A joint purchasing body for water utilities and port authorities is tendering for the propeller motors of its small inspection vehicles, which survey intakes, tunnels and quay walls in silty salt water. Each vehicle has six to eight motors, and one failure ends a dive. It needs a waterproof brushless thruster motor that works equally in both directions. Vehicles are rinsed with fresh water after use, and depots must be able to remove the rotor to clear grit and fishing line. Motors from successive contracts must interchange.

The existing bracket is flat, with a 10 mm centre hole and four M3 screws on a 25 mm circle that reach 4 mm into the motor. Leads must leave sideways without standing above that face. Hull glands take single cores of 3 mm. The controller supplies three phases from 24 V, 9.7 A continuous and 15 A peak, without sensors. Propeller hubs have a 5 mm bore, are 5 to 10 mm long and up to 20 mm across, drive through two 3 mm pegs on a 14 mm circle, and are held by an M5 lock nut.

The maker has a general precision engineering shop, with an electrical bench, outside moulders, foundries, platers and press shops, and the usual catalogue suppliers.

| Target | Value |
|---|---|
| Quantity | 2,000 a year |
| Tender price | At most €80 each |
| Body, without output shaft | Within Ø40 × 48 mm |
| Mass, without leads and propeller | At most 190 g |
| Speed constant | 290 rpm/V (6,960 rpm unloaded at 24 V) |
| Input power | 232 W continuous |
| Torque at the propeller | 0.32 N m continuous, 0.49 N m peak |
| Propeller thrust | 30 N, either way |
| Immersion | IP68, salt water, 100 m |
| Insulation | 500 V AC for 3 s, at most 1 mA |
| Rotor removal | Hand tools |

## Design

## What the ratings fix

A speed constant of 290 rpm/V is also a torque constant: 60 / (2π × 290) = 0.033 N m/A. That gives 0.32 N m at 9.7 A and 0.49 N m at 15 A, before iron loss and water drag. At 100 m the water presses with about 1 MPa. The thrust of 30 N reverses, so each direction needs its own path into a bearing.

## Keep the water out, or let it through

| Layout | At the brief's limits | Result |
|---|---|---|
| Inner rotor, dry housing | In Ø40 the air gap is about Ø20. Against a Ø28 gap with a 20 mm core, equal torque needs 20 × (28/20)² = 39 mm of core. With 22 mm for ends and bearings, that is 61 mm | Too long |
| Outer rotor, dry housing | Ø35 plus clearance and a wall fits Ø40 | A seal rubs in silt at 1 MPa, and the winding loses its water cooling |
| Outer rotor, flooded | Ø35 × 42 mm | Chosen |

The flooded motor has no rubbing seal and no pressure difference across its walls. In exchange, the winding and the magnetic parts each need their own barrier.

## Sharing 0.65 mm between coats and water

The core is Ø27.5 and the magnets' bore Ø28.8, so the magnetic gap is 0.65 mm. Powder on the tooth tips takes 0.1 mm, resin 0.15 mm and the film on the magnets 0.1 mm. That leaves 0.3 mm of water. The tolerances are set to keep 0.16 mm at their worst. The stator resin is therefore cast oversize and turned to Ø28.

N45SH magnets 1.56 mm thick put about 1.32 × 1.56 / (1.56 + 1.05 × 0.65) = 0.92 T across the gap. Half of each 5.2 mm magnet's flux returns through the 1.5 mm can wall: 0.92 × 2.6 / 1.5 = 1.6 T, which mild steel carries. With ten poles, each 1.4 times as wide, the same wall would need 2.2 T. Fourteen poles over twelve teeth it is.

## Ten turns on each tooth

Four coils in series make a phase, in star. With 40 turns, seven pole pairs and a distribution factor of 0.97, each tooth must carry 0.033 / (√3 × 40 × 7 × 0.97) = 0.07 mWb. Over 2.4 × 20 mm that is 1.5 T. Nine turns would give 322 rpm/V and eleven 264.

The wire is 0.56 mm bare. About 4.3 m lies between two leads: 4.3 × 0.0172 / 0.246 = 0.30 Ω. Copper loss at 9.7 A is 28 W with cold copper, at 39 A/mm². Only water can carry that away, so the resin is a heat-conducting grade and stands just 0.6 mm over the coil ends.

## Two bearings in one tube

The base and its bearing tube are one piece. The rear bearing is 5 × 13 × 4 mm. The front one sits in the end of the tube, which must pass through the core's bore, so it is 5 × 10 × 4 mm. A 13 mm bearing there would need a tube about 3 mm larger, taking 1.5 mm from a slot 5.4 mm deep, and seven turns side by side already need 4.5 mm.

A push goes through the shaft's collar and a shim into the front bearing. A pull goes through the tail screw and washer into the rear one. The smaller bearing's static rating is roughly 150 N. A common axial limit for bearings this small is a quarter of that, about 38 N against the thrust of 30 N. The shim, 0.1 to 0.5 mm, is picked by gauging for 0.1 mm of end play, so the tail screw never clamps through the balls. The outer rings are bonded in slip seats, since a press fit would use up their small internal play.

## Driving a propeller both ways

Torque through the shaft and nut alone could unscrew the nut on reversal. It runs instead from magnets to can to end cap, and into the hub's pegs: 0.49 / 0.014 = 35 N on each, or 70 N while only one bears. In 3 mm holes the pegs would have no play. If the hubs keep the cap's general tolerances, pegs and holes can each be 0.1 mm off in size and their two pitch circles 0.2 mm each: 0.1 + 0.1 + 0.2 + 0.2 = 0.6 mm. The holes are therefore 3.7 mm, which leaves 0.1 mm for errors of angle and centring. The shaft centres the hub, clamps it and takes its thrust. It stands 16 mm out, enough for a 10 mm hub and a 5 mm nut.

## Three leads through a notch

The leads lie side by side in a notch 3.4 mm deep, flush with the mounting face, then dip through a window to their solder joints. Silicone fills the notch, because it bonds to the silicone jackets and bends with them. Behind it is hard epoxy. Each joint's sleeve grips 2.4 mm of jacket and, cast in, takes a pull on the lead. The free ends are only stripped and tinned, to pass the gland. No wire crosses the turning joint.

## Materials, processes and price

The mass limit decides the base and cap. In aluminium they weigh about 18 and 12 g; in steel they would add some 58 g to a 165 g motor and pass 190 g.

The price decides how they are made. If a set of casting dies costs €20,000, it adds €10 to each of the first year's motors, and the seats still need turning. Turning from bar needs no such tool. Only the sheets, 114,000 a year, pay for a die. Price also favours coated mild steel over ferritic stainless for the can.

| Piece | Material | Process and what it asks |
|---|---|---|
| Base | Aluminium 6061-T6 | Turned, milled from both ends, tumbled, anodised; seats and threads masked |
| Lamination, 57 | Electrical steel M270-35A | Progressive die; rounded slot corners |
| Coil, 12 | Enamelled copper | Wire bent round its tooth; both ends toward the base |
| Can | Mild steel S235 | Turned from tube, e-coated |
| End cap | Aluminium 6061-T6 | Turned, milled, drilled, anodised |
| Magnet ring | Aluminium 6061-T6 | Turned from tube, milled, anodised |
| Shaft | Stainless steel 316 | Turned, threaded, ground; relief for the wheel |
| Magnets, 7 + 7 | Neodymium N45SH | Bought in two polarities |
| Bearings, fasteners, shim | Stainless | Bought |
| Insulation, potting, magnet film | Epoxy; silicone at the leads | Bought resin, cured in place |

## Building it, and opening it again

1. Bond the stack, fuse on the powder, wind the coils, and solder leads and star point in the open.
2. Thread the leads through the window and glue the core on the tube.
3. Cast the epoxy under vacuum, so that no voids are left for pressure to find. Turn it true to the bearing seats, fill the notch, and bond in the bearings.
4. Press the shaft into the cap, tighten the set screws, and press on the can.
5. Glue in the north magnets, then the south ones between them, then the ring. Coat the bore and balance with putty at both ends.
6. Fit the shim. Screw a guide rod into the shaft's tail, so that the rotor runs in both bearings before the magnets reach the core. Replace the rod with washer and tail screw.

At the depot, one screw frees the rotor; the same rod guides it off and on. Six 4 mm holes in the cap let water through and drain the motor after rinsing.

## Check against the brief

| Target | Verdict |
|---|---|
| Quantity | Not shown: bench hours for 24,000 coils and 28,000 magnets a year have to be worked out; one die |
| €80 | Not costed: quotes and hours must be summed before tendering; served by turned bar, the mild steel can and the absence of a shaft seal |
| Body Ø40 × 48 mm | Met: Ø35 × 42 mm |
| 190 g | Met by estimate: 165 g |
| 290 rpm/V | To be tested |
| 232 W continuous | To be tested for winding temperature in water |
| 0.32 / 0.49 N m at the propeller | Missed: iron and water take about 0.02 N m, leaving about 0.30 / 0.47 N m. For the buyer: may the speed constant fall to 264 rpm/V? Eleven turns, if the slots take them, would then give 0.33 / 0.52 N m, with a tenth more copper loss; a brake test in water must show it, as the 0.02 is an estimate |
| 30 N either way | To be tested: the front bearing's axial margin is thin, and silt will wear it |
| IP68, 100 m | To be tested |
| 500 V AC | To be tested |
| Rotor removal | Met: one 2 mm hex key and the guide rod, with fresh thread lock on refitting |
| Bracket, glands | Met: M3 threads on the 25 mm circle are 4.5 mm deep for the screws' 4 mm; the tail screw stays inside the face, behind the 10 mm hole; 3 mm leads lie in the 3.4 mm notch |
| Interchange between contracts | Not shown: the mating sizes are drawn, but the speed constant awaits the buyer's answer, and its permitted spread must be agreed |
| Propeller hub | Length, width and bore met: the thread starts 4.6 mm out, the longest hub and its nut take 15 of 16 mm, the water holes leave Ø20 free, and the pilot is 5 h8; pegs to be tested: they have 0.7 mm of play in the cap's 3.7 mm holes, and tolerances take up 0.6 mm of it at worst, but those of the hubs are assumed, and must be asked of the buyer |

Trade-offs, of which bearing life, silt and dry running stay open:

- The bearings run in salt water, where 440C steel rusts; rinsing only slows it. They are bonded in, so a worn one means a new stator. The buyer must say how many hours they should last, and a run in silty salt water under 30 N must show it; failing that, ceramic ones must pass the same run, as they often carry less.
- A deep scratch in the can's coat will rust.
- Fine silt can enter the gap, and iron particles will cling to the magnets. How often the rotor must come off for cleaning has to be found in the same run.
- The masked mounting threads are bare aluminium against steel screws, and need grease.
- Sheet thinner than 0.35 mm would lose less at 812 Hz.
- Dry running must be brief: 28 W into 14 g of copper is about 5 K/s if no heat escapes. A propeller jammed in air could so lead to burns, and the vehicle's controller must limit the current out of water: a free one needs only about 0.02 / 0.033 = 0.6 A, and the limit is to be found with a jammed one.

An eleventh turn isn't in the model that follows, and the current limit has yet to be set in the controller, once the buyer has said how that can tell air from water. The limit holds up its release, and so does the buyer's answer on speed, which fixes the winding.

design.py (build123d, millimetres) builds the pieces and their assembly, and ends with product, the parts list, where each made piece names the folder of its shop programs. Its other words: bodies: what moves as one, the first standing still; joins: how the copies of a body hold; joints: a tree, each at 0 in the pose drawn; cables: drawn only; order: each copy with the way it comes from, and how far; show: about six seconds of the product at work; stands: false if it is held, hung or bolted down; mounted: what a wall, door or bench holds; part_of: the larger machine; in_place: wound, tied or threaded where it sits; yearly: how many are made in a year; spec: the ratings, loads, sizes and flows of such a product; drives: what moves each axis; tools: tool points with their payload; tolerances: datums, sizes and fits that matter, by piece.

FILE: design.py
"""Flooded brushless thruster motor 3542: outer rotor, 12 slots, 14 poles, 290 rpm/V.

Each piece is built about the motor's axis z, with z = 0 on the mounting face and the leads toward -x.
"""

from functools import cache
from math import atan2, ceil, copysign, cos, degrees, radians, sin, sqrt

from build123d import *


# Body
BODY_D = 35
BODY_L = 42
BASE_L = 8.8
RUN_GAP = 0.4
CAN_L = 28
CAN_Z = BASE_L + RUN_GAP
CAP_Z = CAN_Z + CAN_L
RIM_CHAMFER = 0.9
EDGE_BREAK = 0.1
LEAD_IN = 0.3
GLUE_LINE = 0.02

# Threads: ISO metric coarse
M3, M3_PITCH, M3_CORE = 3, 0.5, 2.5
M5, M5_PITCH = 5, 0.8
DRILL_POINT = 140

# Mounting face: 4 x M3 on a 25 circle
MOUNT_PCD = 25
MOUNT_HOLES = 4
MOUNT_ANGLE = 45
MOUNT_SINK_D = 3.3
MOUNT_THREAD_L = 4.5
MOUNT_DRILL_L = 5.3  # blind, so that no screw reaches the winding
NOTCH_W = 13.6
NOTCH_DEPTH = 3.4
NOTCH_END = 7.6
NOTCH_R = 2
WINDOW_W, WINDOW_REACH = 13, 16.3  # way for the leads into the cup, and the gate for the resin

# Bearings: 695ZZ at the rear, MR105ZZ at the front
SHAFT_D = 5
BEARING_W = 4
REAR_D = 13
REAR_INNER_D = 7.6
REAR_Z = 2.3
FRONT_D = 10
FRONT_INNER_D = 6.4
SEAT_PLAY = 0.02  # for retaining compound, which seals the bare seats and leaves the bearings their clearance
SHIELD_GAP = 0.1
SNAP_GROOVE_W, SNAP_GROOVE_DEPTH = 0.15, 0.35
SHIELD_RIM_W = 0.25  # the shield's rolled edge, between two grooves
RING_WALL = 0.08  # of a bearing's diameter
BEARING_EDGE = 0.15

# Inside of the base
CUP_D = 32.8  # room for the links
CUP_Z = 6.6
HUB_D = 14
HUB_R = 1
TUBE_D = 12
TUBE_BORE = 8
TUBE_TOP = 35
TUBE_FLAT = 0.2  # clocks the core
STAR_RADIUS = 12.5  # of the well in which the star point stands, opposite the leads
WELL_D, WELL_Z = 3, 2
FRONT_Z = TUBE_TOP - BEARING_W

# Core
SLOTS = 12
SHEET_T = 0.35
SHEETS = 57  # stacked to height, with a sheet fewer if film and glue ask for it
CORE_Z = 13
CORE_L = SHEETS * SHEET_T
CORE_D = 27.5
YOKE_D = 15
TOOTH_W = 2.4
TIP_T = 0.85
SLOT_OPENING = 1.6
SLOT_R = 0.3
POWDER_T = 0.15
TIP_POWDER_T = 0.1  # on the tooth tips, under the resin
SLOT_PITCH = 360 / SLOTS

# Winding: 10 turns a tooth, 4 teeth a phase, in star; 0.3 ohm and 0.033 V s/rad between leads
PHASES = {"U": (1, 0, 6, 7), "V": (2, 3, 9, 8), "W": (5, 4, 10, 11)}  # teeth from the lead to the star point, in alternating senses
COPPER_D, WIRE_D = 0.56, 0.6  # bare, and over its enamel
WIRE_PITCH = 0.64
LAYER_TURNS = (7, 3)
FIRST_TURN = 7.9  # from the axis
CROSS_STEP = 0.1  # room for the turn that climbs to the second layer
TAIL_Z = 10.1
FIRST_TOOTH = 90
LINK_Z = 7.1  # the links between opposite coils lie on tracks in the cup
TRACKS = {"U": (9.9, -1), "V": (10.8, 1), "W": (8.2, 1)}  # radius and sense
LINK_RAMP = 20  # degrees in which a link comes down to its track
# Ways of the wire above the tracks, as radius, angle and z: the feeds with their slack, V's link round the joints, the ends to the star point
FEED_WAYS = {"U": [(10.3, 143, 9.1), (13, 118, 9.7), (10, 109, 7.2)],
             "V": [(10.3, 197, 10.1), (13.4, 193, 7.8), (12.2, 175, 7.4)],
             "W": [(11.4, 212, 9.5), (12.6, 231, 8.6), (10.9, 245, 8.1)]}
DETOUR = [(12.4, 195, 7.7), (13.7, 209, 7.3)]
STAR_WAYS = {"U": [(12.2, 320, 7.6), (12.7, 338, 8.6)], "V": [], "W": [(11.4, 64, 7.8), (12.9, 36, 8.2), (12.2, 9, 8.6)]}
STAR_D, STAR_L = 2, 4.5
STAR_MOUTHS = {"U": 330, "V": 210, "W": 90}  # where each wire lies in the twist

# Potting
RESIN_D = 28  # turned to size, 0.15 over the powder on the tooth tips
RESIN_TOP = 36.3  # 0.6 over the coil ends
RESIN_SUNK = 0.2  # under the rim of the cup
# Surface of the lead potting: distance from the axis, depth at the notch's walls, depth in its middle
MENISCUS = [(7, 0.25, 0.2), (9.5, 0.7, 0.2), (12, 1.5, 0.5), (14.5, 2.6, 1.2), (17, 3.3, 2.6)]
RIDGE_D = 3.4  # the compound runs out along each lead in a ridge
RIDGE_ENDS = [(16.4, 1.75), (7, 2.2)]  # of a ridge's axis: distance from the motor's axis, depth

# Leads: 16 AWG in silicone
LEADS = {"U": 1, "V": 0, "W": -1}  # place in the notch
LEAD_D = 3
LEAD_PITCH = 3.4
LEAD_Z = LEAD_D / 2  # they cross the rim level, behind a flat bracket
LEAD_BEND_X = 18  # where they begin to dip into the base
LEAD_BEND_R = 3 * LEAD_D
LEAD_YAW, LEAD_PIVOT_X = 9, 10  # each lies at this slant in the notch, turned about its joint
LEAD_FAN = 7  # degrees by which the outer two lean apart as they dip
# Degrees along the dip: 8.5 of each jacket is sealed in, and the sleeve grips its last 2.4
CUFF_START, JACKET_END, CUFF_END, JOINT_END = 50, 65, 68, 85
CUFF_D, JOINT_D = 3.6, 2.4  # the sleeve over the jacket, and over the splice
TINNED_D, TINNED_L = 1.5, 5
LEAD_RUNS = {-1: [(75, 9.6), (52, 5.3), (38, 3.3), (30, 2.4), (24, 1.9)],
             0: [(75, 6.2), (52, 0.7), (38, -1.5), (30, -2), (24, -1.9)],
             1: [(75, -2.8), (52, -6.6), (38, -8.1), (30, -7.5), (24, -6.2)]}

# Rotor
POLES = 14
CAN_BORE = 32
CAN_COAT = 0.02  # e-coat, inside and out; only the seat on the spigot stays bare
SPIGOT_D = CAN_BORE + 0.03  # pressed in with retaining compound
MAGNET_L, MAGNET_W = 20, 5.2
MAGNET_BORE = 28.8  # 0.65 magnetic gap
MAGNET_Z = CORE_Z
MAGNET_PLAY = 0.1
MAGNET_FILM = 0.1
FILM_LAP = 1  # past both ends of the magnets
FINGER_L = 1.5
FINGER_LEAD_IN = 0.4
RING_Z = CAN_Z + LEAD_IN
RING_TOP = MAGNET_Z - MAGNET_PLAY + FINGER_L
RING_D = CAN_BORE - 0.1  # room for the coats and the glue
TRIM_W, TRIM_DEPTH, TRIM_OFF = 1.6, 0.7, 1.2  # a groove for balancing putty beyond each end of the magnets
WATER_HOLES, WATER_D, WATER_PCD = 6, 4, 24  # clear of a hub of up to 20 across
DRIVE_HOLES, DRIVE_D, DRIVE_PCD = 2, 3.7, 14  # take the 3 mm pegs of the propeller's hub, with play for both pitches; so it is driven both ways
SET_Z = 39.2
SET_HOLE_D = 3.2
SET_ANGLE = 9
SET_THREAD_R = 8.5
PUTTY_L = 3

# Shaft
END_PLAY = 0.1
JOURNAL_D = SHAFT_D - 0.01  # slides through bearing bores of 4.992 to 5
CAP_BORE = 6  # the thread passes through it untouched
SEAT_D = CAP_BORE + 0.015  # this fit centres the cap; flats and collar carry it
SEAT_TOP = BODY_L - 0.2  # so that the propeller's hub bears on the cap
# The shim is picked from 0.1 to 0.5 before the rotor goes on: shaft from tail to collar (33 +-0.03),
# less the gauged span over the bearings (32.7 +0.05 -0.29), less the end play. The thinnest leaves 0.12 or more.
SHIM_D, SHIM_BORE, SHIM_T = 7, 5.06, 0.2
COLLAR_D, COLLAR_L = 8, 1.6  # bears the 2 kN of the propeller's nut
RELIEF_D, RELIEF_W = 4.94, 0.8  # run-out for the grinding wheel, shallow enough to centre the shim
FLATS_AF, FLATS_Z = 5.2, 37.5  # open to the front: the press clocks the shaft by them, and the cross holes' burrs pass
SHAFT_OUT = 16  # M5 x 0.8, for a hub 5 to 10 long under an ISO 10511 lock nut
PILOT_L = 3
UNDERCUT_D, UNDERCUT_W = 3.9, 1.6
TIP_CHAMFER = 0.6
TAIL_THREAD_L, TAIL_DRILL_L = 6.5, 8
SHAFT_Z = REAR_Z - END_PLAY
COLLAR_Z = TUBE_TOP + SHIM_T
WEB_Z = COLLAR_Z + COLLAR_L
SHAFT_TOP = BODY_L + SHAFT_OUT
THREAD_Z = BODY_L + PILOT_L + UNDERCUT_W
SKIRT_Z = MAGNET_Z + MAGNET_L
RING_TRIM_Z, CAP_TRIM_Z = MAGNET_Z - TRIM_OFF - TRIM_W, SKIRT_Z + TRIM_OFF

# Standard parts: ISO 7380 M3 x 6, ISO 7089 M3, ISO 4026 M3 x 5
# The tail screw's head turns just inside the mounting face: a bracket needs a hole of 8 or more over it.
HEAD_D, HEAD_H, HEAD_RIM, HEAD_TOP_D, HEAD_KEY, TAIL_SCREW_L = 5.7, 1.65, 0.25, 2.9, 2, 6
WASHER_D, WASHER_BORE, WASHER_T = 7, 3.2, 0.5
SET_L, SET_KEY = 5, 1.5
SCREW_TIP = 0.35

UP = (Align.CENTER, Align.CENTER, Align.MIN)
DOWN = (Align.CENTER, Align.CENTER, Align.MAX)
RISE, SINK = Vector(0, 0, 1), Vector(0, 0, -1)


def polar(r, angle, z=0):
    return Vector(r * cos(radians(angle)), r * sin(radians(angle)), z)


def point_length(d):
    """Length of a drill's point."""
    return d / 2 * cos(radians(DRILL_POINT / 2)) / sin(radians(DRILL_POINT / 2))


def half_section(*points):
    """Sketch of (radius, z) points, to be revolved about the axis."""
    with BuildSketch(Plane.XZ) as section:
        with BuildLine():
            Polyline(*points, close=True)
        make_face()
    return section.sketch


def tapped_hole(thread_l, drill_l, sink_d):
    """Half section of a blind M3 hole that enters at z = 0."""
    return half_section((0, 0), (sink_d / 2, 0), (M3 / 2, (sink_d - M3) / 2), (M3 / 2, thread_l), (M3_CORE / 2, thread_l),
                        (M3_CORE / 2, drill_l), (0, drill_l + point_length(M3_CORE)))


# ---------------------------------------------------------------- stator

def notch_outline():
    with BuildSketch() as notch:
        with Locations((-NOTCH_END, 0)):
            RectangleRounded(BODY_D / 2, NOTCH_W, NOTCH_R, align=(Align.MAX, Align.CENTER))
    return notch.sketch


def window_outline():
    with BuildSketch() as window:
        with Locations((-NOTCH_END, 0)):
            Rectangle(BODY_D / 2, WINDOW_W, align=(Align.MAX, Align.CENTER))
        Circle(WINDOW_REACH, mode=Mode.INTERSECT)
        fillet(window.vertices(), NOTCH_R)
    return window.sketch


def star_well():
    """The drilled well in the cup's floor, as a solid."""
    with BuildPart() as well:
        revolve(half_section((0, WELL_Z - point_length(WELL_D)), (WELL_D / 2, WELL_Z), (WELL_D / 2, CUP_Z), (0, CUP_Z)), Axis.Z)
    return well.part


@cache
def make_base():
    r, hub, tube, bore = BODY_D / 2, HUB_D / 2, TUBE_D / 2 - GLUE_LINE, TUBE_BORE / 2
    rear, front, rear_floor = (REAR_D + SEAT_PLAY) / 2, (FRONT_D + SEAT_PLAY) / 2, REAR_Z + BEARING_W
    with BuildPart() as mount_hole:
        revolve(tapped_hole(MOUNT_THREAD_L, MOUNT_DRILL_L, MOUNT_SINK_D), Axis.Z)
    with BuildPart() as base:
        revolve(half_section(
            (rear + LEAD_IN, 0), (r - RIM_CHAMFER, 0), (r, RIM_CHAMFER), (r, BASE_L - EDGE_BREAK), (r - EDGE_BREAK, BASE_L),
            (CUP_D / 2, BASE_L), (CUP_D / 2, CUP_Z), (hub, CUP_Z), (hub, CORE_Z), (tube, CORE_Z),
            (tube, TUBE_TOP - LEAD_IN), (tube - LEAD_IN, TUBE_TOP), (front + LEAD_IN, TUBE_TOP), (front, TUBE_TOP - LEAD_IN),
            (front, FRONT_Z), (bore, FRONT_Z), (bore, rear_floor + LEAD_IN), (bore + LEAD_IN, rear_floor),
            (rear, rear_floor), (rear, LEAD_IN)), Axis.Z)
        fillet(base.edges().filter_by(GeomType.CIRCLE).filter_by_position(Axis.Z, CUP_Z, CUP_Z).sort_by(SortBy.RADIUS)[0], HUB_R)
        with Locations((tube - TUBE_FLAT, 0, CORE_Z)):
            Box(TUBE_D, TUBE_D, TUBE_TOP, align=(Align.MIN, Align.CENTER, Align.MIN), mode=Mode.SUBTRACT)
        extrude(notch_outline(), NOTCH_DEPTH, mode=Mode.SUBTRACT)
        extrude(window_outline(), CUP_Z + HUB_R, mode=Mode.SUBTRACT)
        with Locations((STAR_RADIUS, 0)):
            add(star_well(), mode=Mode.SUBTRACT)
        with PolarLocations(MOUNT_PCD / 2, MOUNT_HOLES, MOUNT_ANGLE):
            add(mount_hole.part, mode=Mode.SUBTRACT)
    return base.part


def slot_outline(coat=0):
    """The slot between the tooth on +x and the next one, narrowed by a coat; its opening runs out past the rim."""
    wall, reach = TOOTH_W / 2 + coat, CORE_D / 2 + SHEET_T
    with BuildSketch() as slot:
        Polygon((0, 0), polar(CORE_D, 0), polar(CORE_D, SLOT_PITCH), align=None)
        Circle(CORE_D / 2 - TIP_T - coat, mode=Mode.INTERSECT)
        Circle(YOKE_D / 2 + coat, mode=Mode.SUBTRACT)
        for angle in (0, SLOT_PITCH):
            Rectangle(2 * CORE_D, 2 * wall, rotation=angle, mode=Mode.SUBTRACT)
        fillet(slot.vertices(), SLOT_R - coat)
        with Locations(polar(reach, SLOT_PITCH / 2)):
            Rectangle(reach - CORE_D / 2 + 2 * TIP_T, SLOT_OPENING - 2 * coat, rotation=SLOT_PITCH / 2, align=(Align.MAX, Align.CENTER))
    return slot.sketch


def toothed_outline(coat=0, tip_coat=0):
    slot = slot_outline(coat)
    with BuildSketch() as teeth:
        Circle(CORE_D / 2 + tip_coat)
        with PolarLocations(0, SLOTS):
            add(slot, mode=Mode.SUBTRACT)
    return teeth.sketch


def core_bore_outline():
    with BuildSketch() as bore:
        Circle(TUBE_D / 2)
        with Locations((TUBE_D / 2 - TUBE_FLAT, 0)):
            Rectangle(TUBE_D, TUBE_D, align=(Align.MIN, Align.CENTER), mode=Mode.SUBTRACT)
    return bore.sketch


def make_lamination():
    with BuildPart() as lamination:
        extrude(toothed_outline(), SHEET_T)
        extrude(core_bore_outline(), SHEET_T, mode=Mode.SUBTRACT)
    return lamination.part


def make_slot_insulation():
    """Epoxy powder fused on the slots, the tooth tips and both faces of the stack; only its seat on the base stays bare."""
    with BuildPart() as insulation:
        extrude(toothed_outline(POWDER_T, TIP_POWDER_T).moved(Pos(0, 0, CORE_Z - POWDER_T)), CORE_L + 2 * POWDER_T)
        extrude(toothed_outline().moved(Pos(0, 0, CORE_Z)), CORE_L, mode=Mode.SUBTRACT)
        Cylinder(HUB_D / 2, TUBE_TOP, align=UP, mode=Mode.SUBTRACT)
    return insulation.part


def coil_runs():
    """The wire's straight runs along the tooth on +x, as (start, end), in the order of winding."""
    layer_rise = (WIRE_D + WIRE_PITCH) / 2
    side = TOOTH_W / 2 + POWDER_T + layer_rise / 2
    first, second = (2 * turns for turns in LAYER_TURNS)
    steps = [FIRST_TURN + k * WIRE_PITCH / 2 for k in range(first)]
    steps[-1] += CROSS_STEP
    places = [(x, side) for x in steps] + [(x, side + layer_rise) for x in steps[::-1][:second]]
    runs = []
    for k, (x, y) in enumerate(places):
        low = TAIL_Z if k in (0, len(places) - 1) else CORE_Z - POWDER_T
        high = CORE_Z + CORE_L + POWDER_T
        runs.append((Vector(x, y, high), Vector(x, y, low)) if k % 2 else (Vector(x, -y, low), Vector(x, -y, high)))
    return runs


@cache
def make_coil():
    runs = coil_runs()
    with BuildPart() as coil:
        with BuildLine() as wire:
            Line(*runs[0])
            for (before, turn), (start, end) in zip(runs, runs[1:]):
                TangentArc(turn, start, tangent=turn - before)
                Line(start, end)
        with BuildSketch(Plane(runs[0][0])):
            Circle(WIRE_D / 2)
        sweep(path=wire.wire())
    return coil.part


def tooth_angle(k):
    return FIRST_TOOTH + k * SLOT_PITCH


def lead_point(k, angle):
    """Place and heading of lead k (-1, 0, 1) where it has dipped by angle into the base."""
    a, inward = radians(angle), RISE.rotate(Axis.X, -k * LEAD_FAN)
    place = Vector(LEAD_BEND_R * sin(a) - LEAD_BEND_X, k * LEAD_PITCH, LEAD_Z) + inward * (LEAD_BEND_R * (1 - cos(a)))
    pivot, heading = Vector(-LEAD_PIVOT_X, k * LEAD_PITCH), Vector(cos(a), 0, 0) + inward * sin(a)
    return pivot + (place - pivot).rotate(Axis.Z, -LEAD_YAW), heading.rotate(Axis.Z, -LEAD_YAW)


def dip_place(k, angle):
    """Frame on lead k: z along it, and the centre of its bend on -x."""
    origin, heading = lead_point(k, angle)
    return Plane(origin, x_dir=lead_point(k, angle - 90)[1], z_dir=heading).location


def bent_rod(d, angle):
    """A round rod from the origin along +z."""
    with BuildPart() as rod:
        with BuildSketch():
            Circle(d / 2)
        revolve(axis=Axis((-LEAD_BEND_R, 0, 0), (0, -1, 0)), revolution_arc=angle)
    return rod.part


def jackets():
    return [dip_place(k, 0) * bent_rod(LEAD_D, JACKET_END) for k in LEADS.values()]


def star_place():
    return Pos(STAR_RADIUS, 0, CUP_Z - STAR_L)


def tail(tooth, finish=True):
    """Where a coil's finish, or its start, hangs."""
    runs = coil_runs()
    return (runs[-1][1] if finish else runs[0][0]).rotate(Axis.Z, tooth_angle(tooth))


def angle_of(point):
    return degrees(atan2(point.Y, point.X))


def track(radius, start, turn, z=LINK_Z):
    """Points and headings along an arc round the axis."""
    steps = ceil(abs(turn) / 30)
    return [(polar(radius, a, z), polar(copysign(1, turn), a + 90)) for a in (start + turn * k / steps for k in range(steps + 1))]


def pair_link(tooth):
    """Joins the starts of two neighbouring coils, which so work in opposite senses."""
    a, b = tail(tooth, False), tail(tooth + 1, False)
    return [(a, SINK), (b, RISE)]


def by_way_of(first, places, last):
    """Points and headings from one stop to another, through places given as radius, angle and z."""
    points = [first[0], *(polar(*place) for place in places), last[0]]
    turns = zip(points, points[1:], points[2:])
    return [first, *((here, (here - before).normalized() + (after - here).normalized()) for before, here, after in turns), last]


def cross_link(phase):
    """Joins a coil's finish to that of the coil opposite. The one that starts in the window goes round the joints first."""
    (_, start, end, _), (radius, sense) = PHASES[phase], TRACKS[phase]
    detour, ramp = (DETOUR, 2.5 * LINK_RAMP) if LEADS[phase] == 0 else ([], LINK_RAMP)
    run = track(radius, angle_of(tail(start)) + sense * ramp, sense * (180 - ramp - LINK_RAMP))
    return [*by_way_of((tail(start), SINK), detour, run[0]), *run[1:], (tail(end), RISE)]


def feed(phase):
    """From the splice on its lead, in a loop of slack, to the first coil of the phase."""
    return by_way_of(lead_point(LEADS[phase], CUFF_END), FEED_WAYS[phase], (tail(PHASES[phase][0]), RISE))


def star_link(phase):
    """From the last coil of the phase over the tracks, and down into the star point."""
    mouth = Vector(STAR_RADIUS, 0, CUP_Z - WIRE_D / 2) + polar(0.6 * WIRE_PITCH, STAR_MOUTHS[phase])
    return by_way_of((tail(PHASES[phase][-1]), SINK), STAR_WAYS[phase], (mouth, SINK))


def links():
    """The winding wire between the coils, as points and headings. Order of the teeth: U u v V W w u U V v w W."""
    return [link for phase, teeth in PHASES.items()
            for link in (feed(phase), pair_link(min(teeth[:2])), cross_link(phase), pair_link(min(teeth[2:])), star_link(phase))]


def in_arcs(stops):
    """Adds a point between each two, so that one plain arc leads from every point to the next."""
    stops = [(point, heading.normalized()) for point, heading in stops]
    path = stops[:1]
    for (a, leave), (b, arrive) in zip(stops, stops[1:]):
        chord = b - a
        along, spread = chord.dot(leave + arrive), 2 - 2 * leave.dot(arrive)
        reach = chord.dot(chord) / (along + sqrt(along ** 2 + spread * chord.dot(chord)))
        first, second = a + leave * reach, b - arrive * reach
        path += [((first + second) / 2, (second - first).normalized()), (b, arrive)]
    return path


def link_wire(stops):
    path = in_arcs(stops)
    with BuildPart() as wire:
        with BuildLine() as line:
            for (a, heading), (b, _) in zip(path, path[1:]):
                if heading.cross(b - a).length < 1e-6:
                    Line(a, b)
                else:
                    TangentArc(a, b, tangent=heading)
        with BuildSketch(Plane(path[0][0], z_dir=path[0][1])):
            Circle(WIRE_D / 2 + GLUE_LINE / 2)
        sweep(path=line.wire())
    return wire.part


@cache
def sleeved_splice():
    """The outside of a phase joint, from the mouth of its cuff."""
    with BuildPart() as splice:
        add(bent_rod(JOINT_D, JOINT_END - CUFF_START))
        fillet(splice.faces().sort_by(Axis.Z)[-1].edges(), JOINT_D / 4)
        add(bent_rod(CUFF_D, CUFF_END - CUFF_START))
    return splice.part


def make_phase_joint():
    """The winding wire, wrapped round the lead's strands and soldered, in an adhesive-lined sleeve that reaches back over the jacket.
    Cast in, the cuff's mouth is the shoulder that takes a pull on the lead."""
    with BuildPart() as joint:
        add(sleeved_splice())
        add(bent_rod(LEAD_D, JACKET_END - CUFF_START), mode=Mode.SUBTRACT)
    return joint.part


def make_star_point():
    """Three wires, twisted and soldered, in an adhesive-lined cap whose closed end points down the well."""
    with BuildPart() as star:
        Cylinder(STAR_D / 2, STAR_L, align=UP)
        fillet(star.edges().sort_by(Axis.Z)[0], STAR_D / 4)
    return star.part


def coil_room():
    # The room that a coil's two layers and two tails take in the resin, without the gaps between its wires
    runs, margin = coil_runs(), WIRE_PITCH / 2 + GLUE_LINE
    first = 2 * LAYER_TURNS[0]
    straight, middle = CORE_L + 2 * POWDER_T, CORE_Z + CORE_L / 2
    with BuildPart() as room:
        for layer in (runs[:first], runs[first:]):
            places = [start.X for start, _ in layer]
            with BuildSketch(Plane.YZ.offset(min(places) - margin)):
                with Locations((0, middle)):
                    SlotCenterToCenter(straight, 2 * (abs(layer[0][0].Y) + margin), rotation=90)
                    SlotCenterToCenter(straight, TOOTH_W + POWDER_T, rotation=90, mode=Mode.SUBTRACT)
            extrude(amount=max(places) - min(places) + 2 * margin)
        with Locations(runs[0][0], runs[-1][1]):
            Cylinder(WIRE_PITCH / 2, CORE_Z - TAIL_Z, align=UP)
    return room.part


def make_stator_potting():
    """Toughened epoxy, cast under vacuum round core, coils, links and joints, up to the floor of the notch, then turned to size.
    It closes on the cup below and on the tube above, so that no water reaches the core."""
    r, tube, level, top, room = RESIN_D / 2, TUBE_D / 2 - GLUE_LINE, BASE_L - RESIN_SUNK, CORE_Z + CORE_L, coil_room()
    with BuildPart() as potting:
        revolve(half_section((HUB_D / 2, CUP_Z), (CUP_D / 2, CUP_Z), (CUP_D / 2, level), (r, level), (r, RESIN_TOP - LEAD_IN),
                             (r - LEAD_IN, RESIN_TOP), (tube - LEAD_IN, RESIN_TOP), (tube - LEAD_IN, TUBE_TOP), (tube, TUBE_TOP - LEAD_IN),
                             (tube, top), (HUB_D / 2, top)), Axis.Z)
        with Locations((tube - TUBE_FLAT, 0, top)):
            Box(2 * TUBE_FLAT, tube, TUBE_TOP - top, align=(Align.MIN, Align.CENTER, Align.MIN))
        fillet(potting.edges().filter_by(GeomType.CIRCLE).filter_by_position(Axis.Z, CUP_Z, CUP_Z).sort_by(SortBy.RADIUS)[0], HUB_R)
        extrude(window_outline().moved(Pos(0, 0, NOTCH_DEPTH)), CUP_Z + HUB_R - NOTCH_DEPTH)
        with Locations((STAR_RADIUS, 0)):
            add(star_well())
        with BuildSketch(Plane.XY.offset(CORE_Z - POWDER_T)):
            add(toothed_outline(POWDER_T, TIP_POWDER_T))
            Circle(HUB_D / 2, mode=Mode.SUBTRACT)
        extrude(amount=CORE_L + 2 * POWDER_T, mode=Mode.SUBTRACT)
        with Locations(star_place()):
            add(make_star_point(), mode=Mode.SUBTRACT)
        with Locations(*(dip_place(k, CUFF_START) for k in LEADS.values())):
            add(sleeved_splice(), mode=Mode.SUBTRACT)
        add(jackets(), mode=Mode.SUBTRACT)
        with PolarLocations(0, SLOTS):
            add(room, mode=Mode.SUBTRACT)
        add([link_wire(link) for link in links()], mode=Mode.SUBTRACT)
    return potting.part


def make_lead_potting():
    """Black silicone compound in the notch. It bonds to the silicone jackets and bends with them, so that they don't peel from the hard epoxy behind it."""
    wall = NOTCH_W / 2 + LEAD_IN
    with BuildPart() as ridge:
        for x, depth in RIDGE_ENDS:
            with BuildSketch(Plane.YZ.offset(LEAD_PIVOT_X - x)):
                with Locations((0, depth)):
                    Circle(RIDGE_D / 2)
        loft()
    with BuildPart() as potting:
        for x, at_wall, in_middle in MENISCUS:
            with BuildSketch(Plane.YZ.offset(-x)):
                with BuildLine():
                    ThreePointArc((-wall, at_wall), (0, in_middle), (wall, at_wall))
                    Polyline((wall, at_wall), (wall, BASE_L), (-wall, BASE_L), (-wall, at_wall))
                make_face()
        loft()
        Cylinder(CUP_D / 2, BASE_L, align=UP, mode=Mode.INTERSECT)
        with Locations(*(Location((-LEAD_PIVOT_X, k * LEAD_PITCH, 0), -LEAD_YAW) for k in LEADS.values())):
            add(ridge.part)
        extrude(notch_outline(), NOTCH_DEPTH, mode=Mode.INTERSECT)
        add(jackets(), mode=Mode.SUBTRACT)
    return potting.part


# ---------------------------------------------------------------- bearings

def bearing_outer(d, inner_d):
    """Outer ring with its two shields, each held in a groove by its rolled edge."""
    r, bore, e, land = d / 2, inner_d / 2 + SHIELD_GAP, BEARING_EDGE, d / 2 - RING_WALL * d
    face = [(bore, e)]
    for edge, beyond in ((land - SNAP_GROOVE_W - SHIELD_RIM_W, e), (land, 0)):
        face += [(edge - SNAP_GROOVE_W, e), (edge - SNAP_GROOVE_W, SNAP_GROOVE_DEPTH), (edge, SNAP_GROOVE_DEPTH), (edge, beyond)]
    face += [(r - e, 0), (r, e)]
    with BuildPart() as ring:
        revolve(half_section(*face, *((x, BEARING_W - z) for x, z in reversed(face))), Axis.Z)
    return ring.part


def bearing_inner(inner_d):
    with BuildPart() as ring:
        Cylinder(inner_d / 2, BEARING_W, align=UP)
        Cylinder(SHAFT_D / 2, BEARING_W, align=UP, mode=Mode.SUBTRACT)
        chamfer(ring.edges().filter_by(GeomType.CIRCLE).group_by(SortBy.RADIUS)[0], BEARING_EDGE)
    return ring.part


def make_rear_bearing_outer():
    return bearing_outer(REAR_D, REAR_INNER_D)


def make_rear_bearing_inner():
    return bearing_inner(REAR_INNER_D)


def make_front_bearing_outer():
    return bearing_outer(FRONT_D, FRONT_INNER_D)


def make_front_bearing_inner():
    return bearing_inner(FRONT_INNER_D)


# ---------------------------------------------------------------- rotor

def make_can():
    with BuildPart() as can:
        with BuildSketch():
            Circle(BODY_D / 2)
            Circle(CAN_BORE / 2, mode=Mode.SUBTRACT)
        extrude(amount=CAN_L)
        chamfer(can.edges().filter_by(GeomType.CIRCLE).group_by(SortBy.RADIUS)[-1], EDGE_BREAK)
        chamfer(can.edges().filter_by(GeomType.CIRCLE).group_by(SortBy.RADIUS)[0], LEAD_IN)
    return can.part


def magnet_pockets(tips, way):
    """The gaps between the locating fingers, whose tips lie at z = tips and point along way (1 or -1)."""
    half, floor, throat = (MAGNET_W + MAGNET_PLAY) / 2, tips - way * FINGER_L, tips - way * FINGER_LEAD_IN
    flank = [(half, floor), (half, throat), (half + FINGER_LEAD_IN, tips)]
    with BuildPart() as pocket:
        with BuildSketch(Plane.YZ.offset((CAN_BORE + MAGNET_BORE) / 4)):
            with BuildLine():
                Polyline(*flank, *((-y, z) for y, z in reversed(flank)), close=True)
            make_face()
        extrude(amount=(CAN_BORE - MAGNET_BORE) / 2, both=True)
    return [Rot(0, 0, k * 360 / POLES) * pocket.part for k in range(POLES)]


def trim_groove(z):
    """Half section of a groove for balancing putty in the rotor's bore, from z upward."""
    bore = MAGNET_BORE / 2
    return half_section((bore, z), (bore + TRIM_DEPTH, z), (bore + TRIM_DEPTH, z + TRIM_W), (bore, z + TRIM_W))


def make_end_cap():
    r, spigot, skirt, bore, tips = BODY_D / 2, SPIGOT_D / 2, MAGNET_BORE / 2, CAP_BORE / 2, SKIRT_Z - FINGER_L
    with BuildPart() as cap:
        revolve(half_section(
            (bore + LEAD_IN, WEB_Z), (skirt, WEB_Z), (skirt, tips), (spigot - LEAD_IN, tips), (spigot, tips + LEAD_IN),
            (spigot, CAP_Z), (r - EDGE_BREAK, CAP_Z), (r, CAP_Z + EDGE_BREAK),
            (r, BODY_L - RIM_CHAMFER), (r - RIM_CHAMFER, BODY_L), (bore + LEAD_IN, BODY_L), (bore, BODY_L - LEAD_IN), (bore, WEB_Z + LEAD_IN)), Axis.Z)
        revolve(trim_groove(CAP_TRIM_Z), Axis.Z, mode=Mode.SUBTRACT)
        add(magnet_pockets(tips, -1), mode=Mode.SUBTRACT)
        with BuildSketch(Plane.XY.offset(WEB_Z)):
            with PolarLocations(WATER_PCD / 2, WATER_HOLES, 180 / WATER_HOLES):
                Circle(WATER_D / 2)
            with PolarLocations(DRIVE_PCD / 2, DRIVE_HOLES, 180 / DRIVE_HOLES):
                Circle(DRIVE_D / 2)
        extrude(amount=BODY_L - WEB_Z, mode=Mode.SUBTRACT)
        for side in (1, -1):
            with Locations(Plane((side * r, 0, SET_Z), z_dir=(side, 0, 0))):
                CounterBoreHole(M3 / 2, SET_HOLE_D / 2, r - SET_THREAD_R, depth=r)
    return cap.part


def make_magnet_ring():
    r, top = RING_D / 2, RING_TOP
    with BuildPart() as ring:
        revolve(half_section((MAGNET_BORE / 2 + LEAD_IN, RING_Z), (r, RING_Z), (r, top - LEAD_IN), (r - LEAD_IN, top),
                             (MAGNET_BORE / 2, top), (MAGNET_BORE / 2, RING_Z + LEAD_IN)), Axis.Z)
        revolve(trim_groove(RING_TRIM_Z), Axis.Z, mode=Mode.SUBTRACT)
        add(magnet_pockets(top, 1), mode=Mode.SUBTRACT)
    return ring.part


def make_magnet():
    """Magnetised through its thickness. The north and the south magnets have this one shape."""
    with BuildPart() as magnet:
        with BuildSketch():
            Circle(CAN_BORE / 2 - CAN_COAT - GLUE_LINE)
            Circle(MAGNET_BORE / 2, mode=Mode.SUBTRACT)
            Rectangle(CAN_BORE, MAGNET_W, align=(Align.MIN, Align.CENTER), mode=Mode.INTERSECT)
        extrude(amount=MAGNET_L)
    return magnet.part


def make_magnet_coat():
    """Epoxy spun into the rotor: a film over the magnets, and a filling between them."""
    low, high = RING_TOP, SKIRT_Z - FINGER_L
    with BuildPart() as coat:
        with BuildSketch(Plane.XY.offset(low)):
            Circle(CAN_BORE / 2)
            with PolarLocations(0, POLES):
                Rectangle(CAN_BORE, MAGNET_W, align=(Align.MIN, Align.CENTER), mode=Mode.SUBTRACT)
            Circle(MAGNET_BORE / 2, mode=Mode.SUBTRACT)
        extrude(amount=high - low)
        with BuildSketch(Plane.XY.offset(MAGNET_Z - FILM_LAP)):
            Circle(MAGNET_BORE / 2)
            Circle(MAGNET_BORE / 2 - MAGNET_FILM, mode=Mode.SUBTRACT)
        extrude(amount=MAGNET_L + 2 * FILM_LAP)
    return coat.part


def make_shaft():
    journal, seat, relief, thread = JOURNAL_D / 2, SEAT_D / 2, RELIEF_D / 2, M5 / 2
    with BuildPart() as shaft:
        revolve(half_section(
            (0, SHAFT_Z), (journal - LEAD_IN, SHAFT_Z), (journal, SHAFT_Z + LEAD_IN),
            (journal, COLLAR_Z - RELIEF_W), (relief, COLLAR_Z - RELIEF_W), (relief, COLLAR_Z), (COLLAR_D / 2, COLLAR_Z),
            (COLLAR_D / 2, WEB_Z), (seat, WEB_Z), (seat, SEAT_TOP - LEAD_IN), (seat - LEAD_IN, SEAT_TOP),
            (thread, SEAT_TOP), (thread, BODY_L + PILOT_L),
            (UNDERCUT_D / 2, BODY_L + PILOT_L), (UNDERCUT_D / 2, THREAD_Z), (thread, THREAD_Z),
            (thread, SHAFT_TOP - TIP_CHAMFER), (thread - TIP_CHAMFER, SHAFT_TOP), (0, SHAFT_TOP)), Axis.Z)
        revolve(tapped_hole(TAIL_THREAD_L, TAIL_DRILL_L, MOUNT_SINK_D).moved(Pos(0, 0, SHAFT_Z)), Axis.Z, mode=Mode.SUBTRACT)
        with Locations((0, 0, FLATS_Z)):
            with PolarLocations(FLATS_AF / 2, 2):
                Box(SEAT_D, SEAT_D, SEAT_TOP - FLATS_Z, align=(Align.MIN, Align.CENTER, Align.MIN), mode=Mode.SUBTRACT)
    return shaft.part


def make_balancing_putty():
    """Stops a set screw's hole, flush with the cap's rim."""
    with BuildPart() as putty:
        with BuildSketch(Plane.YZ.offset(BODY_D / 2 - PUTTY_L)):
            Circle(SET_HOLE_D / 2)
        extrude(amount=PUTTY_L + 1)
        Cylinder(BODY_D / 2, BODY_D, mode=Mode.INTERSECT)
    return putty.part


def make_shim():
    with BuildPart() as shim:
        with BuildSketch():
            Circle(SHIM_D / 2)
            Circle(SHIM_BORE / 2, mode=Mode.SUBTRACT)
        extrude(amount=SHIM_T)
    return shim.part


def make_tail_washer():
    with BuildPart() as washer:
        with BuildSketch():
            Circle(WASHER_D / 2)
            Circle(WASHER_BORE / 2, mode=Mode.SUBTRACT)
        extrude(amount=WASHER_T)
    return washer.part


def make_tail_screw():
    with BuildPart() as screw:
        with BuildSketch(Plane.XZ):
            with BuildLine():
                Polyline((HEAD_TOP_D / 2, HEAD_H), (0, HEAD_H), (0, -TAIL_SCREW_L), (M3 / 2 - SCREW_TIP, -TAIL_SCREW_L),
                         (M3 / 2, SCREW_TIP - TAIL_SCREW_L), (M3 / 2, 0), (HEAD_D / 2, 0), (HEAD_D / 2, HEAD_RIM))
                RadiusArc((HEAD_D / 2, HEAD_RIM), (HEAD_TOP_D / 2, HEAD_H), -HEAD_D / 2)
            make_face()
        revolve(axis=Axis.Z)
        with BuildSketch(Plane.XY.offset(HEAD_H)):
            RegularPolygon(HEAD_KEY / 2, 6, major_radius=False, rotation=15)
        extrude(amount=-0.6 * HEAD_KEY, mode=Mode.SUBTRACT)
    return screw.part


def make_set_screw():
    with BuildPart() as screw:
        Cylinder(M3 / 2, SET_L, align=DOWN)
        chamfer(screw.edges().sort_by(Axis.Z)[0], SCREW_TIP)
        with BuildSketch():
            RegularPolygon(SET_KEY / 2, 6, major_radius=False)
        extrude(amount=-SET_KEY, mode=Mode.SUBTRACT)
    return screw.part

# ---------------------------------------------------------------- places

AXIS_HEIGHT = BODY_D / 2
STATOR = Location((0, 0, AXIS_HEIGHT), (-90, 0, 0))
ROTOR = STATOR * Rot(0, 0, -SET_ANGLE)

if __name__ == "__main__":
    lamination, coil, joint, magnet = make_lamination(), make_coil(), make_phase_joint(), make_magnet()
    set_screw, putty = make_set_screw(), make_balancing_putty()
    assembly = Compound(children=[
        STATOR * make_base(),  # Base-1
        *[STATOR * Pos(0, 0, CORE_Z + k * SHEET_T) * lamination for k in range(SHEETS)],  # Lamination
        STATOR * make_slot_insulation(),  # Slot insulation-1
        *[STATOR * Rot(0, 0, tooth_angle(k)) * coil for k in range(SLOTS)],  # Coil
        *[STATOR * dip_place(k, CUFF_START) * joint for k in LEADS.values()],  # Phase joint
        STATOR * star_place() * make_star_point(),  # Star point-1
        STATOR * make_stator_potting(),  # Stator potting-1
        STATOR * make_lead_potting(),  # Lead potting-1
        STATOR * Pos(0, 0, REAR_Z) * make_rear_bearing_outer(),  # Rear bearing outer ring-1
        ROTOR * Pos(0, 0, REAR_Z) * make_rear_bearing_inner(),  # Rear bearing inner ring-1
        STATOR * Pos(0, 0, FRONT_Z) * make_front_bearing_outer(),  # Front bearing outer ring-1
        ROTOR * Pos(0, 0, FRONT_Z) * make_front_bearing_inner(),  # Front bearing inner ring-1
        ROTOR * make_shaft(),  # Shaft-1
        ROTOR * make_end_cap(),  # End cap-1
        ROTOR * Pos(0, 0, CAN_Z) * make_can(),  # Can-1
        *[ROTOR * Rot(0, 0, k * 360 / POLES) * Pos(0, 0, MAGNET_Z) * magnet for k in range(0, POLES, 2)],  # North magnet
        *[ROTOR * Rot(0, 0, k * 360 / POLES) * Pos(0, 0, MAGNET_Z) * magnet for k in range(1, POLES, 2)],  # South magnet
        ROTOR * make_magnet_ring(),  # Magnet ring-1
        ROTOR * make_magnet_coat(),  # Magnet coat-1
        *[ROTOR * Rot(0, 0, a) * Location((FLATS_AF / 2 + SET_L, 0, SET_Z), (0, 90, 0)) * set_screw for a in (0, 180)],  # Set screw, thread lock
        *[ROTOR * Rot(0, 0, a) * Pos(0, 0, SET_Z) * putty for a in (0, 180)],  # Balancing putty
        ROTOR * Pos(0, 0, TUBE_TOP) * make_shim(),  # Shim-1
        ROTOR * Pos(0, 0, SHAFT_Z - WASHER_T) * make_tail_washer(),  # Tail washer-1
        ROTOR * Location((0, 0, SHAFT_Z - WASHER_T), (180, 0, 0)) * make_tail_screw(),  # Tail screw, thread lock-1
    ])


# ---------------------------------------------------------------- wiring

def placed(v):
    """A vector of the motor's coordinates, as the motor lies."""
    return [round(v.X, 3), round(v.Z, 3), round(-v.Y, 3)]


def way(*stops):
    """Points and headings in the motor's coordinates, as a cable's way on the stator."""
    return [["stator", placed(p - Vector(0, AXIS_HEIGHT, 0)), placed(heading.normalized())] for p, heading in stops]


def free_run(k):
    points = [Vector(-x, -height, LEAD_Z) for x, height in LEAD_RUNS[k]] + [lead_point(k, 0)[0]]
    return [(here, (after - before).normalized()) for before, here, after in zip(points[:1] + points, points, points[1:])]


def lead(k):
    return way(*in_arcs([*free_run(k), *(lead_point(k, angle) for angle in (0, JACKET_END / 2, JACKET_END))]))


def tinned_end(k):
    end, heading = free_run(k)[0]
    return way((end - heading * TINNED_L, heading), (end, heading))


def copies(name, count):
    return [f"{name}-{k + 1}" for k in range(count)]


def magnet_step(copy, pole):
    """A magnet is carried in clear of the wall, laid on its glue, and pushed the last bit between the cap's fingers."""
    inward = polar(MAGNET_BORE - CAN_BORE, pole * 360 / POLES - SET_ANGLE)
    return {"put": [copy], "path": [placed(SINK * (FINGER_L + LEAD_IN)), placed(inward), placed(SINK * CAN_L)]}


LAMINATIONS, COILS = copies("Lamination", SHEETS), copies("Coil", SLOTS)
NORTH, SOUTH = copies("North magnet", POLES // 2), copies("South magnet", POLES // 2)
MAGNETS = NORTH + SOUTH
JOINTS, SET_SCREWS, PUTTIES = copies("Phase joint", 3), copies("Set screw, thread lock", 2), copies("Balancing putty", 2)
FRONT, REAR = [0, 1, 0], [0, -1, 0]
SET_WAY = [cos(radians(SET_ANGLE)), 0, sin(radians(SET_ANGLE))]
REAR_BEARING = "ball bearing S695ZZ 5 x 13 x 4, stainless, shielded"
FRONT_BEARING = "ball bearing SMR105ZZ 5 x 10 x 4, stainless, shielded"
ARC_MAGNET = "neodymium arc magnet N45SH 20 x 5.2 x 1.56 +-0.03, nickel plated, magnetised radially"

product = {
    "name": "Waterproof brushless thruster motor 3542",
    "yearly": 2000,
    "pieces": {
        "Base": {"folder": "base", "material": "aluminium 6061-T6", "finish": "black anodised"},
        "Lamination": {"folder": "lamination", "material": "electrical steel M270-35A", "finish": "steel"},  # phosphated, and sealed in resin
        "Coil": {"folder": "coil", "material": "enamelled copper", "finish": "copper"},
        "Can": {"folder": "can", "material": "mild steel S235", "finish": "black paint"},  # e-coat
        "End cap": {"folder": "end_cap", "material": "aluminium 6061-T6", "finish": "black anodised"},
        "Magnet ring": {"folder": "magnet_ring", "material": "aluminium 6061-T6", "finish": "black anodised"},
        "Shaft": {"folder": "shaft", "material": "stainless steel 316", "finish": "stainless steel",
                  "threads": [{"male": True, "d": M5, "pitch": M5_PITCH, "from": [0, 0, SHAFT_TOP], "to": [0, 0, THREAD_Z]},
                              {"male": False, "d": M3, "pitch": M3_PITCH, "from": [0, 0, SHAFT_Z], "to": [0, 0, SHAFT_Z + TAIL_THREAD_L]}]},
        "North magnet": {"bought": f"{ARC_MAGNET}, north pole on the hollow face, marked red", "material": "neodymium", "finish": "nickel", "grams": 1.2},
        "South magnet": {"bought": f"{ARC_MAGNET}, south pole on the hollow face", "material": "neodymium", "finish": "nickel", "grams": 1.2},
        "Slot insulation": {"bought": "insulating epoxy resin powder, class F", "material": "epoxy resin", "finish": "#4c8a3c plastic", "grams": 1},
        "Stator potting": {"bought": "toughened, thermally conductive epoxy potting resin, class F", "material": "epoxy resin", "finish": "black plastic", "grams": 9},
        "Lead potting": {"bought": "black self-bonding RTV silicone potting resin, neutral cure", "material": "silicone resin", "finish": "black rubber", "grams": 0.25},
        "Magnet coat": {"bought": "epoxy coating resin", "material": "epoxy resin", "finish": "black plastic", "grams": 1},
        "Balancing putty": {"bought": "blue epoxy balancing resin", "material": "epoxy resin", "finish": "#1565d8 plastic", "grams": 0.05},
        # Solder and sleeving are bought by length; the joints are made at the bench
        "Phase joint": {"bought": "solder splice in adhesive-lined heat-shrink tube 3:1, cut to length", "material": "solder in polyolefin", "finish": "black plastic", "grams": 0.1},
        "Star point": {"bought": "solder splice in adhesive-lined heat-shrink end cap", "material": "solder in polyolefin", "finish": "black plastic", "grams": 0.06},
        "Rear bearing outer ring": {"bought": REAR_BEARING, "material": "stainless steel 440C", "finish": "stainless steel", "grams": 1.7},
        "Rear bearing inner ring": {"bought": REAR_BEARING, "material": "stainless steel 440C", "finish": "stainless steel", "grams": 0.6},
        "Front bearing outer ring": {"bought": FRONT_BEARING, "material": "stainless steel 440C", "finish": "stainless steel", "grams": 0.9},
        "Front bearing inner ring": {"bought": FRONT_BEARING, "material": "stainless steel 440C", "finish": "stainless steel", "grams": 0.35},
        "Shim": {"bought": "shim ring 5 x 7 x 0.2, stainless", "material": "stainless steel 316", "finish": "stainless steel", "grams": 0.03},
        "Tail washer": {"bought": "ISO7089 M3", "material": "stainless steel 316", "finish": "stainless steel"},
        "Tail screw, thread lock": {"bought": "ISO7380 M3x6", "material": "stainless steel 316", "finish": "stainless steel"},
        "Set screw, thread lock": {"bought": "ISO4026 M3x5", "material": "stainless steel 316", "finish": "stainless steel"},
    },
    "bodies": {
        "stator": ["Base-1"],
        # Inner rings and shim slide on the journal, so that the rotor comes off with one screw; friction takes them round
        "rotor": ["Shaft-1", "End cap-1", "Can-1", *MAGNETS, "Magnet ring-1", "Magnet coat-1", *SET_SCREWS, *PUTTIES, "Shim-1",
                  "Tail washer-1", "Tail screw, thread lock-1", "Rear bearing inner ring-1", "Front bearing inner ring-1"],
    },
    "joins": [
        *[[a, b, "glue"] for a, b in zip(LAMINATIONS, LAMINATIONS[1:])],  # bonded into a stack
        *[[sheet, "Base-1", "glue"] for sheet in LAMINATIONS],  # retaining compound
        *[["Slot insulation-1", sheet, "glue"] for sheet in (LAMINATIONS[0], LAMINATIONS[-1])],  # fused to every sheet
        *[[coil, "Slot insulation-1", "linked"] for coil in COILS],  # wound on its tooth
        # Potting, coat and putty hold by curing in place; no glue is added
        *[[copy, "Stator potting-1", "glue"] for copy in (*COILS, *JOINTS, "Slot insulation-1", "Star point-1", "Base-1")],
        *[[copy, "Lead potting-1", "glue"] for copy in ("Stator potting-1", "Base-1")],
        # Retaining compound; the thrust pushes each ring against its shoulder
        ["Rear bearing outer ring-1", "Base-1", "glue"],
        ["Front bearing outer ring-1", "Base-1", "glue"],
        ["Shaft-1", "End cap-1", "press"],
        ["Can-1", "End cap-1", "press"],  # the cap's fingers also key between the magnets
        *[[copy, "Can-1", "glue"] for copy in (*MAGNETS, "Magnet ring-1", "Magnet coat-1")],
        *[[putty, "End cap-1", "glue"] for putty in PUTTIES],
    ],
    "joints": [{"name": "rotor", "type": "hinge", "on": "stator", "moves": "rotor", "at": [0, CORE_Z + CORE_L / 2, AXIS_HEIGHT], "axis": FRONT}],
    # 0.033 N m/A at 9.7 A rated and 15 A peak, in the air gap: iron and water take about 0.02 N m of it. 290 rpm/V at 24 V, unloaded.
    "drives": [{"joint": "rotor", "by": [LAMINATIONS[SHEETS // 2], MAGNETS[0]], "rated": 0.32, "peak": 0.49, "speed": 290 * 24 * 6, "brake": False}],
    # The propeller's hub is centred on the pilot, pegged in the cap's face and held by an M5 lock nut; both come loose, and are left off.
    # The payload is its thrust along the axis, an estimate of 3 kgf, and no weight
    "tools": [{"on": "Shaft-1", "at": [0, SHAFT_TOP, AXIS_HEIGHT], "payload_kg": 3}],
    # One supply rail: 24 V (it takes 3 to 12 lithium cells), 9.7 A rated and 15 A peak, from the vehicle's sensorless three-phase controller.
    # Leads U, V, W (16 AWG, 22 A) run from it to the phase joints; each phase passes four coils in turn, on to the star point.
    # No brake, encoder or sensor; fuse, main switch and stop belong to the vehicle.
    "cables": [
        *[{"d": LEAD_D, "finish": "black rubber", "through": lead(k)} for k in LEADS.values()],
        *[{"d": TINNED_D, "finish": "tin", "through": tinned_end(k)} for k in LEADS.values()],
        *[{"d": WIRE_D, "finish": "copper", "through": way(*in_arcs(link))} for link in links()],  # the coils' own wire
    ],
    "order": [
        {"put": ["Base-1"]},
        {"group": "wound core", "steps": [
            {"put": [LAMINATIONS[0]]},
            *[{"put": [sheet], "from": FRONT, "travel": 5} for sheet in LAMINATIONS[1:]],
            {"put": ["Slot insulation-1"], "in_place": "poured"},  # sprayed on and fused
            *[{"put": [coil], "in_place": "wound"} for coil in COILS],
            # Soldered and sleeved in the open, under the loose core, the jackets primed; then the slack of the wires is folded in
            *[{"put": [joint], "from": REAR, "travel": 10} for joint in (*JOINTS, "Star point-1")],
        ]},
        # The leads go through the window first; as the core comes down, the joints enter the window and the star point its well
        {"put": ["@wound core"], "from": FRONT, "travel": 40},
        # Nose down in a drafted mould, 0.5 oversize, that seals on the rim and in the front seat; filled through the open window.
        # Once cured it is turned to 28 h9, true within 0.02, on a mandrel in the two bearing seats.
        {"put": ["Stator potting-1"], "in_place": "poured"},
        {"put": ["Lead potting-1"], "in_place": "poured"},
        {"put": ["Rear bearing outer ring-1", "Rear bearing inner ring-1"], "from": REAR, "travel": 12},
        {"put": ["Front bearing outer ring-1", "Front bearing inner ring-1"], "from": FRONT, "travel": 10},
        {"group": "rotor", "steps": [
            {"put": ["End cap-1"]},
            {"put": ["Shaft-1"], "from": REAR, "travel": 25},
            {"put": [SET_SCREWS[0]], "from": SET_WAY, "travel": 20},
            {"put": [SET_SCREWS[1]], "from": [-v for v in SET_WAY], "travel": 20},
            {"put": ["Can-1"], "from": REAR, "travel": 40},
            # North magnets in every other pocket, then a south magnet between each two, which pull on it evenly
            *[magnet_step(copy, 2 * k) for k, copy in enumerate(NORTH)],
            *[magnet_step(copy, 2 * k + 1) for k, copy in enumerate(SOUTH)],
            {"put": ["Magnet ring-1"], "from": REAR, "travel": 15},  # while the glue is wet: its tapered fingers draw the free ends true
            {"put": ["Magnet coat-1"], "in_place": "poured"},
            {"put": PUTTIES, "in_place": "poured"},  # pressed in as a paste; the dabs that the balance asks in the two grooves are left off
            {"put": ["Shim-1"], "from": REAR, "travel": 40},
        ]},
        # A guide rod, 4.99 x 40, is screwed into the tail for this step: it runs in both bearings before the magnets reach the core
        {"put": ["@rotor"], "from": FRONT, "travel": 45},
        {"put": ["Tail washer-1"], "from": REAR, "travel": 8},
        {"put": ["Tail screw, thread lock-1"], "from": REAR, "travel": 14},
    ],
    "show": [
        {"move": {"rotor": 180}, "seconds": 1},
        {"move": {"rotor": 1620}, "seconds": 2.5, "steady": True},
        {"move": {"rotor": 0}, "seconds": 2.5},
    ],
    # At the worst of these, 0.16 is left of the 0.3 water gap, and 0.13 of the 0.4 between can and base.
    "tolerances": {
        "Base": {"general": "ISO 2768-mK", "datums": [[MOUNT_PCD / 2, 0, 0], [0, 0, REAR_Z + BEARING_W / 2]],
                 "features": [{"at": [0, 0, REAR_Z + BEARING_W / 2], "size": "JS6", "ra": 1.6},
                              {"at": [0, 0, FRONT_Z + BEARING_W / 2], "size": "JS6", "position": 0.02, "ra": 1.6},
                              {"at": [0, TUBE_D / 2 - GLUE_LINE, CORE_Z + CORE_L / 2], "size": "js6", "position": 0.02},
                              {"at": [TUBE_D / 2 - GLUE_LINE - TUBE_FLAT, 0, CORE_Z + CORE_L / 2], "place": 0.02},
                              {"at": [0, (REAR_D + TUBE_BORE) / 4, REAR_Z + BEARING_W], "place": 0.02},
                              {"at": [0, (FRONT_D + TUBE_BORE) / 4, FRONT_Z], "place": 0.03},
                              {"at": [0, (BODY_D + CUP_D) / 4, BASE_L], "place": 0.03},
                              {"at": [0, (HUB_D + TUBE_D) / 4, CORE_Z], "place": 0.05}]},
        "Lamination": {"general": "ISO 2768-fH", "datums": [[0, (TUBE_D + YOKE_D) / 4, 0], [0, TUBE_D / 2, SHEET_T / 2]],
                       "features": [{"at": [0, TUBE_D / 2, SHEET_T / 2], "size": [-0.02, 0.03]},
                                    {"at": [0, CORE_D / 2, SHEET_T / 2], "size": [-0.08, 0.01], "position": 0.07}]},
        "Shaft": {"general": "ISO 2768-mK", "datums": [[0, (COLLAR_D + SHAFT_D) / 4, COLLAR_Z], [0, JOURNAL_D / 2, CORE_Z]],
                  "features": [{"at": [0, JOURNAL_D / 2, CORE_Z], "size": "h5", "ra": 0.4},
                               {"at": [0, SEAT_D / 2, SET_Z], "size": "js5", "position": 0.01, "ra": 0.4},
                               {"at": [0, M5 / 2, BODY_L + PILOT_L / 2], "size": "h8", "position": 0.03},
                               {"at": [0, RELIEF_D / 2, COLLAR_Z - RELIEF_W / 2], "size": "js9"},
                               {"at": [0, (MOUNT_SINK_D + JOURNAL_D - 2 * LEAD_IN) / 4, SHAFT_Z], "place": 0.03},
                               {"at": [0, (COLLAR_D + SEAT_D) / 4, WEB_Z], "place": 0.03}]},
        "End cap": {"general": "ISO 2768-mK", "datums": [[(COLLAR_D + CAP_BORE) / 4, 0, WEB_Z], [0, 0, BODY_L - 2 * LEAD_IN]],
                    "features": [{"at": [0, 0, BODY_L - 2 * LEAD_IN], "size": "H6", "ra": 0.8},
                                 {"at": [0, SPIGOT_D / 2, CAP_Z - FINGER_L], "size": "js6", "position": 0.02},
                                 {"at": [0, MAGNET_BORE / 2, WEB_Z - LEAD_IN], "size": "H9", "position": 0.03},
                                 {"at": [(BODY_D + CAN_BORE) / 4, 0, CAP_Z], "place": 0.03}]},
        "Can": {"general": "ISO 2768-mK", "datums": [[(BODY_D + CAN_BORE) / 4, 0, CAN_L], [0, 0, CAN_L / 2]],
                "features": [{"at": [0, 0, CAN_L / 2], "size": "JS6"},
                             {"at": [0, BODY_D / 2, CAN_L / 2], "size": "h9", "position": 0.03},
                             {"at": [(BODY_D + CAN_BORE) / 4, 0, 0], "place": 0.05}]},
        "Magnet ring": {"general": "ISO 2768-mK", "datums": [[(RING_D + MAGNET_BORE) / 4, 0, RING_TOP - FINGER_L], [0, RING_D / 2, RING_TRIM_Z]],
                        "features": [{"at": [0, RING_D / 2, RING_TRIM_Z], "size": "js8"},
                                     {"at": [0, MAGNET_BORE / 2, MAGNET_Z - FILM_LAP / 2], "size": "H9", "position": 0.03},
                                     {"at": [(RING_D + MAGNET_BORE) / 4, 0, RING_Z], "place": 0.05}]},
    },
    "stands": False,
    "mounted": ["Base-1"],
    "part_of": "underwater thruster",
    "spec": {
        "grams": 165,
        "size": [BODY_D, SHAFT_TOP, BODY_D],
        "volts": 24, "watts": 232, "ip": 68, "rpm": 6960, "use": "underwater, salt water",  # input power; 12 full cells give 14,620 rpm
        "mates": [["Base-1", "PCD 25"], ["Shaft-1", "M5"]],
        "loads": [{"on": "Shaft-1", "newtons": 30, "way": FRONT, "at": [0, SHAFT_TOP, AXIS_HEIGHT]},
                  {"on": "Shaft-1", "newtons": 30, "way": REAR, "at": [0, SHAFT_TOP, AXIS_HEIGHT]},
                  {"joint": "rotor", "newton_metres": 0.49}],
    },
}
